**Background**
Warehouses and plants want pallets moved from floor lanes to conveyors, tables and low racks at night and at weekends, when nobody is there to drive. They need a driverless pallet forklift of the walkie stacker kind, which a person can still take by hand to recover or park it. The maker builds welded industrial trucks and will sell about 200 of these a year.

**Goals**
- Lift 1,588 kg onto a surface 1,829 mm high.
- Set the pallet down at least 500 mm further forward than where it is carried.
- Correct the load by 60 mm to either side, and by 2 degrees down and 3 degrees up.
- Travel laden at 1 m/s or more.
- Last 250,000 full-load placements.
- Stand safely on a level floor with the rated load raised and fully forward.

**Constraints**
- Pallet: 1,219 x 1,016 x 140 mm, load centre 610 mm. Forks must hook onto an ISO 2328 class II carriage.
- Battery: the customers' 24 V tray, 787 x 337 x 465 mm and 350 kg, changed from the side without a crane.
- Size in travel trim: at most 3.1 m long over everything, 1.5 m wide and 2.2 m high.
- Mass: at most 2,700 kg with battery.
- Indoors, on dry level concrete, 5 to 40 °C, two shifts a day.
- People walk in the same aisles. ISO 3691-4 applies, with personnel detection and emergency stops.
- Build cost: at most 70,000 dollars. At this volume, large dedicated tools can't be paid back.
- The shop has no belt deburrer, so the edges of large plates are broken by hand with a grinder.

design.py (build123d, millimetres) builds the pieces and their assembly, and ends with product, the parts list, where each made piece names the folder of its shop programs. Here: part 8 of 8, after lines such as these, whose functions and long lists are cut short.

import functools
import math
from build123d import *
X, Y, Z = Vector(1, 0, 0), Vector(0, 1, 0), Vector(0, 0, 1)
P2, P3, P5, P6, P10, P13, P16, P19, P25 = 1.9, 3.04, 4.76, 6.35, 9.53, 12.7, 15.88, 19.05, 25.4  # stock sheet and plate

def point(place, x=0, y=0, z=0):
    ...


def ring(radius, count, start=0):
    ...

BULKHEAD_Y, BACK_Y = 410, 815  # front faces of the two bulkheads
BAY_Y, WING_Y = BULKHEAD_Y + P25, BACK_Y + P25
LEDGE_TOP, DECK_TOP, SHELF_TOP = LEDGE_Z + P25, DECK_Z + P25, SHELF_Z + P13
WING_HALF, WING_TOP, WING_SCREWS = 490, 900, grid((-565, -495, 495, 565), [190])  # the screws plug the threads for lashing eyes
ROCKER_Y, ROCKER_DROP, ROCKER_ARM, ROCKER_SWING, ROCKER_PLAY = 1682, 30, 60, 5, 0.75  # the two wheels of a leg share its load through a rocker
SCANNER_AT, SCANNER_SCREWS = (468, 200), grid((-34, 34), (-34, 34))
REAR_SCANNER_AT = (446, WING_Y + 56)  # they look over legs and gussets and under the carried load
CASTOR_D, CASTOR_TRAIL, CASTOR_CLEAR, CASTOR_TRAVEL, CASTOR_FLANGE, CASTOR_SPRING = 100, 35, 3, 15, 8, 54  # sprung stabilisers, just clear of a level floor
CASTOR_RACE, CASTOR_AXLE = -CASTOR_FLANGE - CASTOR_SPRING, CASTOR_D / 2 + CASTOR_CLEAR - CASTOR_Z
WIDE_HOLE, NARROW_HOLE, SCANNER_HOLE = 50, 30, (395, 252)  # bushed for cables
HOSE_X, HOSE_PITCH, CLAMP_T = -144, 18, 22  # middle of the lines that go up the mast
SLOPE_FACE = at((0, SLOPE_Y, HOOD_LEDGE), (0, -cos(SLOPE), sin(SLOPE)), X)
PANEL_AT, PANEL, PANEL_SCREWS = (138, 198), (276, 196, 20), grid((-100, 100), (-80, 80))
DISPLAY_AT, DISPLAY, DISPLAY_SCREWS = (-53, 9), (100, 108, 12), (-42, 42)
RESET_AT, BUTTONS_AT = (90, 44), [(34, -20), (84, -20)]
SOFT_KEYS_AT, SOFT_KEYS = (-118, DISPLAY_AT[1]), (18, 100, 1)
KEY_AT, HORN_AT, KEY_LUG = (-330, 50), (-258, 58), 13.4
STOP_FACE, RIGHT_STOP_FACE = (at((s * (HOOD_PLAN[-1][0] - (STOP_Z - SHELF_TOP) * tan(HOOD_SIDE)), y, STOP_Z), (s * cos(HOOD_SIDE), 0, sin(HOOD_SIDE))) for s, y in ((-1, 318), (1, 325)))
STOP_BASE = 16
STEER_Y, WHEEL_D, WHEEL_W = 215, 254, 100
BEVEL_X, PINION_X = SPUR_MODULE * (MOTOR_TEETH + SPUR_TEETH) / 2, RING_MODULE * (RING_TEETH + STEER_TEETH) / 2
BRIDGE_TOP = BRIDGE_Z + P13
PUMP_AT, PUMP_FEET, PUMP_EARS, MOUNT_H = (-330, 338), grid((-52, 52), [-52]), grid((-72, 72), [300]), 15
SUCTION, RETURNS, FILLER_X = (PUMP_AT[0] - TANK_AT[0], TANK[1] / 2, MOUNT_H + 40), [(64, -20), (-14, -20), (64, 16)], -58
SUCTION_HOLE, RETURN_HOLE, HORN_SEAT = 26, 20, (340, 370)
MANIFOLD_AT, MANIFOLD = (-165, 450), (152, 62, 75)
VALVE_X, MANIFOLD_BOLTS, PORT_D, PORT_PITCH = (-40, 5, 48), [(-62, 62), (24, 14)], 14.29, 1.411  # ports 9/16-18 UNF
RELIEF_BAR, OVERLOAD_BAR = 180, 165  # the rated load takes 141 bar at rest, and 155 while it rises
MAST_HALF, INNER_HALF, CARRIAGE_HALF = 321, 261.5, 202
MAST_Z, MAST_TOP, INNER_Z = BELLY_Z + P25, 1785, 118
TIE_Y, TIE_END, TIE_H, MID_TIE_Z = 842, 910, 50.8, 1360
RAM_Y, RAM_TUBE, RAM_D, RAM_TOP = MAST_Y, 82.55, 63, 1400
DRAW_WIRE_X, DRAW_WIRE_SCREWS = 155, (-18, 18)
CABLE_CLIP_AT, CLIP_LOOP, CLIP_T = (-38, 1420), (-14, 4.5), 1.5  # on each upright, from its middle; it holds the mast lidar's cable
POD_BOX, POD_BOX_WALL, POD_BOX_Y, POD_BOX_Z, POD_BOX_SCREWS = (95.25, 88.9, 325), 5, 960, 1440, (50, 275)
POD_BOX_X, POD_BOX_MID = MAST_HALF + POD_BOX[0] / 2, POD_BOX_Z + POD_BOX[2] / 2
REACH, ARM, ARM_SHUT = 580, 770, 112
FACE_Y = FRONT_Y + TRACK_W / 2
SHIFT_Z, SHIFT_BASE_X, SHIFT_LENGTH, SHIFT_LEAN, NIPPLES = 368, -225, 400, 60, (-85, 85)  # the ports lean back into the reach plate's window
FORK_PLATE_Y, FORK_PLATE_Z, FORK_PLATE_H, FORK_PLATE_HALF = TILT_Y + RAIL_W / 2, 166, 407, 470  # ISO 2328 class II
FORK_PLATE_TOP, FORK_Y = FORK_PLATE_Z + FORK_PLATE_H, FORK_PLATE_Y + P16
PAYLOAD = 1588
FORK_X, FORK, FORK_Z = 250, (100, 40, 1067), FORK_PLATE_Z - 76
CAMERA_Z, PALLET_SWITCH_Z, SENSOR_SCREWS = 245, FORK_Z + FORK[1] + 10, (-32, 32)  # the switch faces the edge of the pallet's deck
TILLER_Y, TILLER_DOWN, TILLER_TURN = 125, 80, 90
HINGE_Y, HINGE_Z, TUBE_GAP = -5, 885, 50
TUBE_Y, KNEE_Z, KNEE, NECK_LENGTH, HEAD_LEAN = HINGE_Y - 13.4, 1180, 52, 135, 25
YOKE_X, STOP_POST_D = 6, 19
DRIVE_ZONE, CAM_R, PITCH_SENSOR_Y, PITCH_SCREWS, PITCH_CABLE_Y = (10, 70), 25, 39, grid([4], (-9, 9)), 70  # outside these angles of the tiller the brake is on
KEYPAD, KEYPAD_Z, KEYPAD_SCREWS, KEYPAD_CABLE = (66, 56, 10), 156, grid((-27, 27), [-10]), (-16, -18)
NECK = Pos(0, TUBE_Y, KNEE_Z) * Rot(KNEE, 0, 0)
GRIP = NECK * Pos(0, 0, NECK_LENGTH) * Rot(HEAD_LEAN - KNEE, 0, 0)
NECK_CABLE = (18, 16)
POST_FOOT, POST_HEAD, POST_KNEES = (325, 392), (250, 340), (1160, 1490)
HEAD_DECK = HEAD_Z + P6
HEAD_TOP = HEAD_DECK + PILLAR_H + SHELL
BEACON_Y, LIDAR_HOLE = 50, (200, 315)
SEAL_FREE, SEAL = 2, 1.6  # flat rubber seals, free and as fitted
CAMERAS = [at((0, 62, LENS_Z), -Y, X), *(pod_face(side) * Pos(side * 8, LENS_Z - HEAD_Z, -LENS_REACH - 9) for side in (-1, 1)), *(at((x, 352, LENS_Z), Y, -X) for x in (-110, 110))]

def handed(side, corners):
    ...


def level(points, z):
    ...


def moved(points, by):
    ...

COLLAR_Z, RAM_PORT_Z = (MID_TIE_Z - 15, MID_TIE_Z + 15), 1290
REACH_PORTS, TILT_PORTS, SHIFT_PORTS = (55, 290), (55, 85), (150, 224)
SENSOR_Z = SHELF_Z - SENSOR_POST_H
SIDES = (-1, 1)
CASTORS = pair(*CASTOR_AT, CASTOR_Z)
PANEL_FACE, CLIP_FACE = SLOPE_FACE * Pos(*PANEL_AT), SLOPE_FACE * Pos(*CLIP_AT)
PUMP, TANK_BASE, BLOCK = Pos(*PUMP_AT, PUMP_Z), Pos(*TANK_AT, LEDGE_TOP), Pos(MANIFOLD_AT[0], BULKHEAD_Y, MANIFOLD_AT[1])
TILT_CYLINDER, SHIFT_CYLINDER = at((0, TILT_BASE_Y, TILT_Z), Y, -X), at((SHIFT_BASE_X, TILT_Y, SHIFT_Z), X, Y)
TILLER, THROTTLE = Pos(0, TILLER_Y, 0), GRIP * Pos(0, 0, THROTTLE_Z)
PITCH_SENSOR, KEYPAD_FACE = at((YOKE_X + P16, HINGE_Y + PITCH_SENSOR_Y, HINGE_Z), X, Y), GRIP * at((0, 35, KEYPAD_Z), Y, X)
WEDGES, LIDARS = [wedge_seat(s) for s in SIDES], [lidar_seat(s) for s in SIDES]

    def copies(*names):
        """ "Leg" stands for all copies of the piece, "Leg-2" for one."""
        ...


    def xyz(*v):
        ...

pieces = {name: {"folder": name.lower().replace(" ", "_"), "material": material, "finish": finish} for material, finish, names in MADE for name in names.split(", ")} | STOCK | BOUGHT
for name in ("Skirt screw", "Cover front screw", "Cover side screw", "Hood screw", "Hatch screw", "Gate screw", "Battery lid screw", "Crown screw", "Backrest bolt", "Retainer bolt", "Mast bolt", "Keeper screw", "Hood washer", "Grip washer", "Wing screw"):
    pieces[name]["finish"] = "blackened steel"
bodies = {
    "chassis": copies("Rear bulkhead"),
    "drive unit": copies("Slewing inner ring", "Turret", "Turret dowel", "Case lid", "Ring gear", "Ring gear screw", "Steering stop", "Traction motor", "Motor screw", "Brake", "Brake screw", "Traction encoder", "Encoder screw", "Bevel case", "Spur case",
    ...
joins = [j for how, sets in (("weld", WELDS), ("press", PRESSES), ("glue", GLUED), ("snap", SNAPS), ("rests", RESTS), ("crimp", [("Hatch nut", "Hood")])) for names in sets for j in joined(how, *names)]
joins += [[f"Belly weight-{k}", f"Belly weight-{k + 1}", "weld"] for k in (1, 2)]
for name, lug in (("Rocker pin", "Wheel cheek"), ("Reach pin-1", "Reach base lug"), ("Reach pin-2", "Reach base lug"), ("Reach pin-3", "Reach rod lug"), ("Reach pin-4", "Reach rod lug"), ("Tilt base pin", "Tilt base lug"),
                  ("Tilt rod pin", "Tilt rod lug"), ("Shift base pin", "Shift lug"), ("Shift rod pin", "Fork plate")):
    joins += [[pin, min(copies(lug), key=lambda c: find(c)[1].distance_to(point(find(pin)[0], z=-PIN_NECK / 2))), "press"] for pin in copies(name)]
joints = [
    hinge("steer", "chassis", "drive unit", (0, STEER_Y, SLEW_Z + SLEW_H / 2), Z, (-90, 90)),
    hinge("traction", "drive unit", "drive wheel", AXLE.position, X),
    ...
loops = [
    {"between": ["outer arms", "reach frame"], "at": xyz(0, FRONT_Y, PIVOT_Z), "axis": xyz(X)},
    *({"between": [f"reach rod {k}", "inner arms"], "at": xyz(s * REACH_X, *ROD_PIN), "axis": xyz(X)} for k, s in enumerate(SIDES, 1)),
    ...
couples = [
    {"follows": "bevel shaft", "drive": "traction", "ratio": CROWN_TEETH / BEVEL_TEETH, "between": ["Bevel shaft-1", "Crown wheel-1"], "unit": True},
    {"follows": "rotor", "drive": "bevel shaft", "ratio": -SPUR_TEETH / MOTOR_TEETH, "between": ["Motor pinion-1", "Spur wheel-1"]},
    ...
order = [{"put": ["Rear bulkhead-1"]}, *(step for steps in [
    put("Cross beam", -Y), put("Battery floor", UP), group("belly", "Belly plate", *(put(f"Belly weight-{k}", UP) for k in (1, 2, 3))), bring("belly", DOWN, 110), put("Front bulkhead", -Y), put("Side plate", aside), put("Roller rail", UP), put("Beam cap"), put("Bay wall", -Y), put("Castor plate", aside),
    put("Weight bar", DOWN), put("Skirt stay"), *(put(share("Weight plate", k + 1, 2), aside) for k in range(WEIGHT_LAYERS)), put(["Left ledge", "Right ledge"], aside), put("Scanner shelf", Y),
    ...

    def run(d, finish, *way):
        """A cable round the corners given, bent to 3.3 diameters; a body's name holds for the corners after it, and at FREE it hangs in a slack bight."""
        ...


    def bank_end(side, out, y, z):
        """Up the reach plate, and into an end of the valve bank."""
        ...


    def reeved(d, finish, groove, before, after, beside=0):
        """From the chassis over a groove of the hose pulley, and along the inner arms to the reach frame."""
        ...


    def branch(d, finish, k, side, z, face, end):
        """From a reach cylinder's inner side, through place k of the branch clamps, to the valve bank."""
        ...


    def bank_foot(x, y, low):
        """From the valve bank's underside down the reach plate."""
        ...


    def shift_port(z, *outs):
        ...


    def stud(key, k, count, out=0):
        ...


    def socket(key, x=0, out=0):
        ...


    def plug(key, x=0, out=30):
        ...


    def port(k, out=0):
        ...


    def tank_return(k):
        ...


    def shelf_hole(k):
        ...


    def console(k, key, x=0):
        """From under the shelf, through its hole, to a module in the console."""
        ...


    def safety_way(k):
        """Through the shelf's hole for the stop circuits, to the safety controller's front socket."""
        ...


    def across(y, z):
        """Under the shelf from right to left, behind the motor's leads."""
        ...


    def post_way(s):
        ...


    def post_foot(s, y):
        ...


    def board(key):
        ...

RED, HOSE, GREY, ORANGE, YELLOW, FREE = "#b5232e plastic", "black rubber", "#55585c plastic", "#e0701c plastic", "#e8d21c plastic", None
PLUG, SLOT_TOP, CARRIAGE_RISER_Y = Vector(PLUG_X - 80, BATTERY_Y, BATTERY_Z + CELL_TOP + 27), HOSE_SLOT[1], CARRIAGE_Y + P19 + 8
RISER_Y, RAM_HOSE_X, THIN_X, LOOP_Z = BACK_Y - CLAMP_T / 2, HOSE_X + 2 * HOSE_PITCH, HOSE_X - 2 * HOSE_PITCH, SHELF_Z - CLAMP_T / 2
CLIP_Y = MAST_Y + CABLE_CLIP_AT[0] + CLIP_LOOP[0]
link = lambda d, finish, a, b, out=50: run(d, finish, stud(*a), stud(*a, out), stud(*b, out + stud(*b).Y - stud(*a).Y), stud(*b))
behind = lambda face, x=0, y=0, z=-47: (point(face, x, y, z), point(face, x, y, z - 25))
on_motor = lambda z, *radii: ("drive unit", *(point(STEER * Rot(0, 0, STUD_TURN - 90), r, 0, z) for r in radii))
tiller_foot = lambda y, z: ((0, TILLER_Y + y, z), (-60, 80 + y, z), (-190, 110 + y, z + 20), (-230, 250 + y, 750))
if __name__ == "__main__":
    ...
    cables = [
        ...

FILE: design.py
        *(run(13, ORANGE, stud("pump", 2 - k, 5), stud("pump", 2 - k, 5, 55), (100, 300, 510 + 15 * k), (55, 394, 545 + 15 * k), (-60, 394, 602 + 15 * k),
            (-216, 394 - 15 * k, 625 + 15 * k), (-216, 394 - 15 * k, 755), (x, y, 755), (x, y, LEDGE_TOP + MOUNT_H + 390))
          for k, (x, y) in enumerate(moved(ring(30, 3, 120), PUMP_AT))),
        run(10, HOSE, stud("steering", 2, 4), stud("steering", 2, 4, 140), (330, STEER_Y - 39, 750), (PINION_X, STEER_Y - 39, 750), (PINION_X, STEER_Y - 39, BRIDGE_TOP + 261)),
        run(8, GREY, *plug("traction", -6)[::-1], (260, 250, 610), (255, 212, 745), (135, 205, 745), *on_motor(735, 70, 28)),
        run(5, YELLOW, *safety_way(1)[::-1], FREE, *on_motor(700, 100, 74)), run(5, YELLOW, *safety_way(0)[::-1], FREE, *on_motor(726, 70, 28)),  # brake, and the traction encoder's second channel
        run(5, YELLOW, (PINION_X - 30, STEER_Y, BRIDGE_TOP + 265), (*safety_way(2)[0][:2], BRIDGE_TOP + 265), *safety_way(2)[1:]),  # the steering encoder's second channel
        *(run(5, YELLOW, *plug(key, 6, 25)[::-1], (*tuple(socket(key, 6, 25))[:2], 758), (300, safety_way(k)[0][1], 758), *safety_way(k)) for key, k in (("contactor", 3), ("second contactor", 4))),
        run(4, GREY, *plug("traction", 3, 25)[::-1], (250, 300, 420), (HORN_SEAT[0], BULKHEAD_Y - 23, HORN_SEAT[1] + 64), (HORN_SEAT[0], BULKHEAD_Y - 23, HORN_SEAT[1] + 44)),
        run(5, GREY, *plug("traction", 6, 20)[::-1], (125, 320, 620), (90, 397, 660), (60, 397, 660)),
        run(6, GREY, *plug("steering")[::-1], *plug("pump", 6)), run(6, GREY, *plug("pump", -6, 40)[::-1], *plug("traction", 0, 30)),
        run(8, GREY, *plug("traction", -10, 45)[::-1], (135, 318, 630), (130, 376, 762), (-200, 376, 762), *console(0, "safety", -8)),
        link(6, RED, ("fuse", 1, 2), ("logic fuse", 1, 2), 45), run(6, RED, stud("logic fuse", 0, 2), stud("logic fuse", 0, 2, 70), (415, 300, 470), (415, 300, 770), *across(364, 770), *console(1, "converter", -6)),
        run(6, HOSE, stud("traction", 3, 5), stud("traction", 3, 5, 25), (240, 310, 770), *across(371, 772), *console(2, "converter", 6)),
        *(run(7, YELLOW, (s * (SCANNER_AT[0] - 52), 230, 215), (s * 385, 240, 215), *level(handed(s, [SCANNER_HOLE]), 265), *level(handed(s, [SCANNER_HOLE]), 735),
            *(across(364, 760) if s > 0 else []), *console(k, "safety", 4 * s)) for k, s in zip((3, 4), SIDES)),
        *(run(7, YELLOW, (s * (REAR_SCANNER_AT[0] - 52), 900, 255), (s * 362, 900, 255), (s * 362, 900, 335), (s * 402, WING_Y + 6, 420), (s * 402, WING_Y + 6, WING_TOP + 25), (s * 402, 797, WING_TOP + 25), (s * 402, 797, 685),
              (THIN_X - 18, 797, 685), (THIN_X - 18, 700, SLOT_TOP + 5 * s), (THIN_X - 18, 370, SLOT_TOP + 5 * s), *console(k, "safety", 10 * s)) for k, s in zip((3, 4), SIDES)),
        *(run(5, GREY, point(BLOCK, x + 13, -MANIFOLD[1] / 2, MANIFOLD[2] + 58), point(BLOCK, x + 13, -MANIFOLD[1] / 2 - 8, 205 + 8 * k), (-215, 350, 665 + 8 * k), *shelf_hole(5), *board(key)) for k,
            (x, key) in enumerate(zip(VALVE_X[1:], ("lift", "lower")))),
        run(4, GREY, port(6), port(6, 20), (-222, 295, 540), (-228, 300, 700), *console(5, "safety", -4)),
        *(run(6, GREY, *plug("converter", 0, 60)[::-1], *plug(key, 10, 30)) for key in ("computer", "safety", "switch")), run(6, GREY, *plug("safety", 6, 35)[::-1], *board("supply")), run(5, GREY, *plug("switch", -8, 50)[::-1], *plug("computer", 4, 22)),
        run(6, GREY, *plug("computer", -4, 30)[::-1], *plug("safety", 2, 25)), run(5, GREY, *plug("switch", 2, 58)[::-1], *plug("safety", -2, 24)),  # CAN, and Ethernet
        run(6, GREY, point(PANEL_FACE, *DISPLAY_AT, PANEL[2] - DISPLAY[2]), point(PANEL_FACE, *DISPLAY_AT, -30), *plug("computer", -10, 60)),
        run(3, GREY, point(PANEL_FACE, *SOFT_KEYS_AT, PANEL[2]), point(PANEL_FACE, *SOFT_KEYS_AT, -20), *(point(PANEL_FACE, DISPLAY_AT[0] - 6, DISPLAY_AT[1], z) for z in (-20, PANEL[2] - DISPLAY[2]))),
        *(run(4, GREY, *behind(PANEL_FACE, *p, PANEL[2] - 47 + (p == RESET_AT)), (100, 325, 930), *plug("safety", 8, 40)) for p in (RESET_AT, *BUTTONS_AT)),
        *(run(4, GREY, *behind(SLOPE_FACE, *p), (p[0], 310, 915), *plug(key, -10, 75)) for p, key in ((KEY_AT, "converter"), (HORN_AT, "safety"))),
        run(5, GREY, *behind(STOP_FACE), (-300, 300, 905), *plug("safety", 0, 22)), run(5, GREY, *behind(RIGHT_STOP_FACE, z=-47 - STOP_BASE), (280, 320, 910), *plug("safety", -6, 26)),
        run(6, GREY, "tiller", point(THROTTLE, *NECK_CABLE, -20), point(GRIP, *NECK_CABLE, -14), point(NECK, 20, 14, 40), (20, TUBE_Y + 15, KNEE_Z - 60), (20, TUBE_Y + 15, HINGE_Z + 130), (0, TUBE_Y + 18, HINGE_Z + 70), (0, TUBE_Y + 18, HINGE_Z + 35),
            "tiller spindle", (0, 45, HINGE_Z + 5), (0, TILLER_Y + 2, HINGE_Z + 5), "chassis", *tiller_foot(2, 680), *console(6, "safety", 12)),
        run(4, GREY, "tiller", *(point(GRIP, KEYPAD_CABLE[0], y, KEYPAD_Z + KEYPAD_CABLE[1]) for y in (35, 12)), point(THROTTLE, KEYPAD_CABLE[0], 12, -20)),
        run(3, GREY, "tiller spindle", point(PITCH_SENSOR, PITCH_SENSOR_Y - CAM_R - 1.5, -2, 5), (YOKE_X + P16 + 5, HINGE_Y + PITCH_CABLE_Y, HINGE_Z - 2), (0, HINGE_Y + PITCH_CABLE_Y, HINGE_Z - 2), (0, TILLER_Y - 3.5, HINGE_Z - 2),
            "chassis", *tiller_foot(-3.5, 687), *console(6, "safety", 11)),
        run(4, GREY, (0, TILLER_Y - 17, SENSOR_Z - 9), (0, TILLER_Y - 38, SENSOR_Z - 9), (-150, 90, 735), (-240, 250, 760), *console(6, "safety", -12)),
        *(run(8, GREY, point(LIDARS[k]), point(WEDGES[k]), point(WEDGES[k], z=-55), (s * LIDAR_HOLE[0], LIDAR_HOLE[1], 1680), (s * LIDAR_HOLE[0], LIDAR_HOLE[1], HEAD_DECK + 20), (s * (LIDAR_HOLE[0] - 12), LIDAR_HOLE[1], HEAD_DECK + 75),
              (s * POST_HEAD[0], POST_HEAD[1], HEAD_DECK + 75), *post_way(s)[1:], *post_foot(s, 362), *console(7, "computer", 6 * s)) for k, s in enumerate(SIDES)),
        *(run(5, GREY, point(c, 0, 16, 9), point(c, 0, 50, 9), *([(0, 120, HEAD_DECK + 50), (0, 240, HEAD_DECK + 65), (-190, 265, HEAD_DECK + 65)] if k == 0 else []),
            *(Vector(p) + X * 7.5 for p in post_way(s)), *post_foot(s, 370), *console(7, "computer", 3 * k - 6))
          for k, (c, s) in enumerate(zip(CAMERAS, (-1, -1, 1, -1, 1)))),

        run(4, GREY, (0, BEACON_Y, HEAD_TOP + SEAL - 14), (0, BEACON_Y, HEAD_TOP - 35), (6, 120, HEAD_DECK + 54), (6, 240, HEAD_DECK + 65), (190, 265, HEAD_DECK + 65),
            *(Vector(p) - X * 7.5 for p in post_way(1)), *post_foot(1, 376), *console(7, "safety", 2)),
        *(run(6, HOSE, (s * POD_BOX_X, POD_BOX_Y, POD_BOX_Z), (s * POD_BOX_X, POD_BOX_Y, POD_BOX_MID), (s * POD_BOX_X, CLIP_Y, POD_BOX_MID),
              *((s * (MAST_HALF + CLIP_LOOP[1]), y, z) for y, z in ((CLIP_Y, 1500), (CLIP_Y, 1392), (820, 1392), (820, 1300))), (THIN_X + 3 * s, RISER_Y + 1.5, 1290), (THIN_X + 3 * s, RISER_Y + 1.5, SLOT_TOP), (THIN_X + 3 * s, 380, SLOT_TOP), *console(1, "switch", 4 * s)) for s in SIDES),
        run(5, HOSE, (DRAW_WIRE_X, 860, MID_TIE_Z - 25), (DRAW_WIRE_X, 860, 1310), (100, 815, 1280), (THIN_X, RISER_Y - 3.5, 1270), (THIN_X, RISER_Y - 3.5, SLOT_TOP + 6), (THIN_X, 370, SLOT_TOP + 6), *console(0, "safety", 7)),
        {"d": 1, "finish": "steel", "through": [["chassis", xyz(DRAW_WIRE_X, TIE_Y + 36, MID_TIE_Z + 35), xyz(Z)], ["inner mast", xyz(DRAW_WIRE_X, TIE_Y + 36, MAST_TOP - 130), xyz(Z)]]},

        run(25, HOSE, point(TANK_BASE, *SUCTION) + Y * 12, point(PUMP, 0, -48, 40)),
        run(13, HOSE, point(PUMP, 54, 0, 65), (-185, 338, 378), (-160, 245, 380), port(2, 83), port(2)),
        run(13, HOSE, port(4), port(4, 55), (-205, 265, 720), *tank_return(1)), run(13, HOSE, port(5), port(5, 45), (-185, 150, 530), (-190, 140, 740), *tank_return(0)),
        run(13, HOSE, port(1), port(1, 50), (-21, 368, 560), (RAM_HOSE_X, 345, 605), (RAM_HOSE_X, 345, SLOT_TOP), (RAM_HOSE_X, RISER_Y, SLOT_TOP), (RAM_HOSE_X, RISER_Y, 1180), (0, RISER_Y, RAM_PORT_Z), (0, RAM_Y - 60, RAM_PORT_Z)),
        reeved(13, HOSE, 0, [port(3), port(3, 50), (-160, 285, 600), (HOSE_X + HOSE_PITCH, 335, SLOT_TOP)], bank_end(-1, 45, 25, -22)),
        reeved(13, HOSE, 1, [*tank_return(2)[::-1], (-200, 240, 750), (HOSE_X, 330, SLOT_TOP)], bank_end(-1, 61, 25, 4)),
        reeved(8, GREY, 2, [*board("bank")[::-1], *shelf_hole(2)[::-1], (HOSE_X - HOSE_PITCH - 2.5, 340, SLOT_TOP)], bank_end(-1, 75, 25, 28), -2.5),
        reeved(5, GREY, 2, [*console(2, "switch", 10)[::-1], (HOSE_X - HOSE_PITCH + 4, 340, SLOT_TOP)],
               [(-100, FACE_Y - 14, 600), (-100, FACE_Y - 14, 650), (-100, FACE_Y + 25, 650), FREE, "forks", (0, FORK_PLATE_Y - 10, 600), (0, FORK_Y + 10, 600), (0, FORK_Y + 10, CAMERA_Z + 25)], 4),
        run(4, GREY, "forks", (0, FORK_Y + 10, PALLET_SWITCH_Z + 15), (0, FORK_Y + 10, CAMERA_Z - 25)),
        *(branch(10, HOSE, 2 * n + k, s, z, 40, (35 + 16 * k, 36 - 22 * n, 40 * k - 20)) for n, s in enumerate(SIDES) for k, z in enumerate(REACH_PORTS)), branch(4, GREY, 4, 1, 250, 30, (64, 25, 0)),
        *(run(10, HOSE, *bank_foot(22 * s, 10, 392 - 7 * s), "tilt barrel", point(TILT_CYLINDER, 0, 134 - 7 * s, z), point(TILT_CYLINDER, 0, 57.5, z)) for s, z in zip(SIDES, TILT_PORTS)),
        *(run(10, HOSE, *bank_foot(72 * s, 8, 600), (SHIFT_BASE_X + z, FACE_Y + 5, 470), *shift_port(z, 75, 40)) for s, z in zip(SIDES, SHIFT_PORTS)),
        run(4, GREY, *bank_foot(82, 4, 420), "tilt barrel", point(TILT_CYLINDER, 0, 150, 35), point(TILT_CYLINDER, 0, 47.5, 35)), run(4, GREY, *bank_foot(-45, 4, 480), *shift_port(185, 75, 30)),
    ]

    product = {
        "name": "Driverless walkie reach stacker",
        "yearly": 200,
        "pieces": pieces,
        "bodies": bodies,
        "joins": joins,
        "joints": joints,
        "loops": loops,
        "couples": couples,
        "followers": [{"joint": f"detent {k}", "between": [f"Detent ball-{k}", "Tiller spindle-1"], "toward": -1} for k in (1, 2)],
        "stops": [
            {"joint": "tiller", "at": 0, "between": ["Tiller arm-1", "Tiller yoke-1"]}, {"joint": "tiller", "at": TILLER_DOWN, "between": ["Tiller arm-1", "Tiller yoke-1"]},
            *({"joint": "tiller turn", "at": s * TILLER_TURN, "between": [f"Tiller yoke-{k}", f"Stop post-{k}"]} for k, s in zip((1, 2), SIDES)),
            *({"joint": f"rocker {k}", "at": s * ROCKER_SWING, "between": [f"Rocker plate-{2 * k}", f"Wheel guard-{k}"]} for k in (1, 2) for s in SIDES),
        ],
        "springs": [{"copy": f"Castor spring-{k}", "from": ["chassis", xyz(point(p, z=-CASTOR_FLANGE))], "to": [f"castor plunger {k}", xyz(point(p, z=CASTOR_RACE))]} for k, p in enumerate(CASTORS, 1)],
        "rolls": {"along": [0, -1, 0], "wheels": [["traction", "Drive tyre-1"], *([f"load wheel {k}", f"Load wheel-{k}"] for k in range(1, 5))]},
        "drives": [
            {"joint": "traction", "by": ["Traction motor-1", "Traction rotor-1"], "rated": 235, "peak": 510, "speed": 680, "brake": True},
            {"joint": "steer", "by": ["Steering motor-1", "Steering shaft-1"], "rated": 300, "peak": 450, "speed": 60},
            {"joint": "lift", "by": ["Ram barrel-1", "Ram plunger-1"], "rated": 50000, "peak": 53000, "speed": 65, "brake": True},
            {"joint": "reach", "by": ["Reach barrel-1", "Reach rod-1"], "rated": 5000, "peak": 7500, "speed": 120, "brake": True},
            {"joint": "tilt", "by": ["Tilt barrel-1", "Tilt rod-1"], "rated": 17500, "peak": 18800, "speed": 2, "brake": True},
            {"joint": "side shift", "by": ["Shift barrel-1", "Shift rod-1"], "rated": 22000, "peak": 25000, "speed": 50, "brake": True},
        ],
        "tools": [{"on": "Fork-1", "at": xyz(0, FORK_Y + FORK[1] + 610, FORK_Z + FORK[1]), "payload_kg": PAYLOAD}],
        "carries": [{"on": copies("Fork"), "newtons": round(PAYLOAD * 9.81)}],
        "cables": cables,
        "order": order,
        "show": [
            {"move": {"lift": 120, "tilt": 4}, "seconds": 1},
            {"move": {"reach": -REACH}, "seconds": 1},
            {"move": {"roll": 900, "steer": 0}, "seconds": 1},
            {"move": {"steer": 60, "lift": 870}, "seconds": 1.5},
            {"move": {"steer": 0, "reach": 0, "side shift": 60, "tilt": 0}, "seconds": 1.5},
        ],
        "spec": {
            "grams": 2200000,
            "volts": 24,
            "flows": [{"of": "oil", "bar": RELIEF_BAR, "in": xyz(port(2, -3)), "out": xyz(port(3, -3)), "bore": 6}],
        },
    }
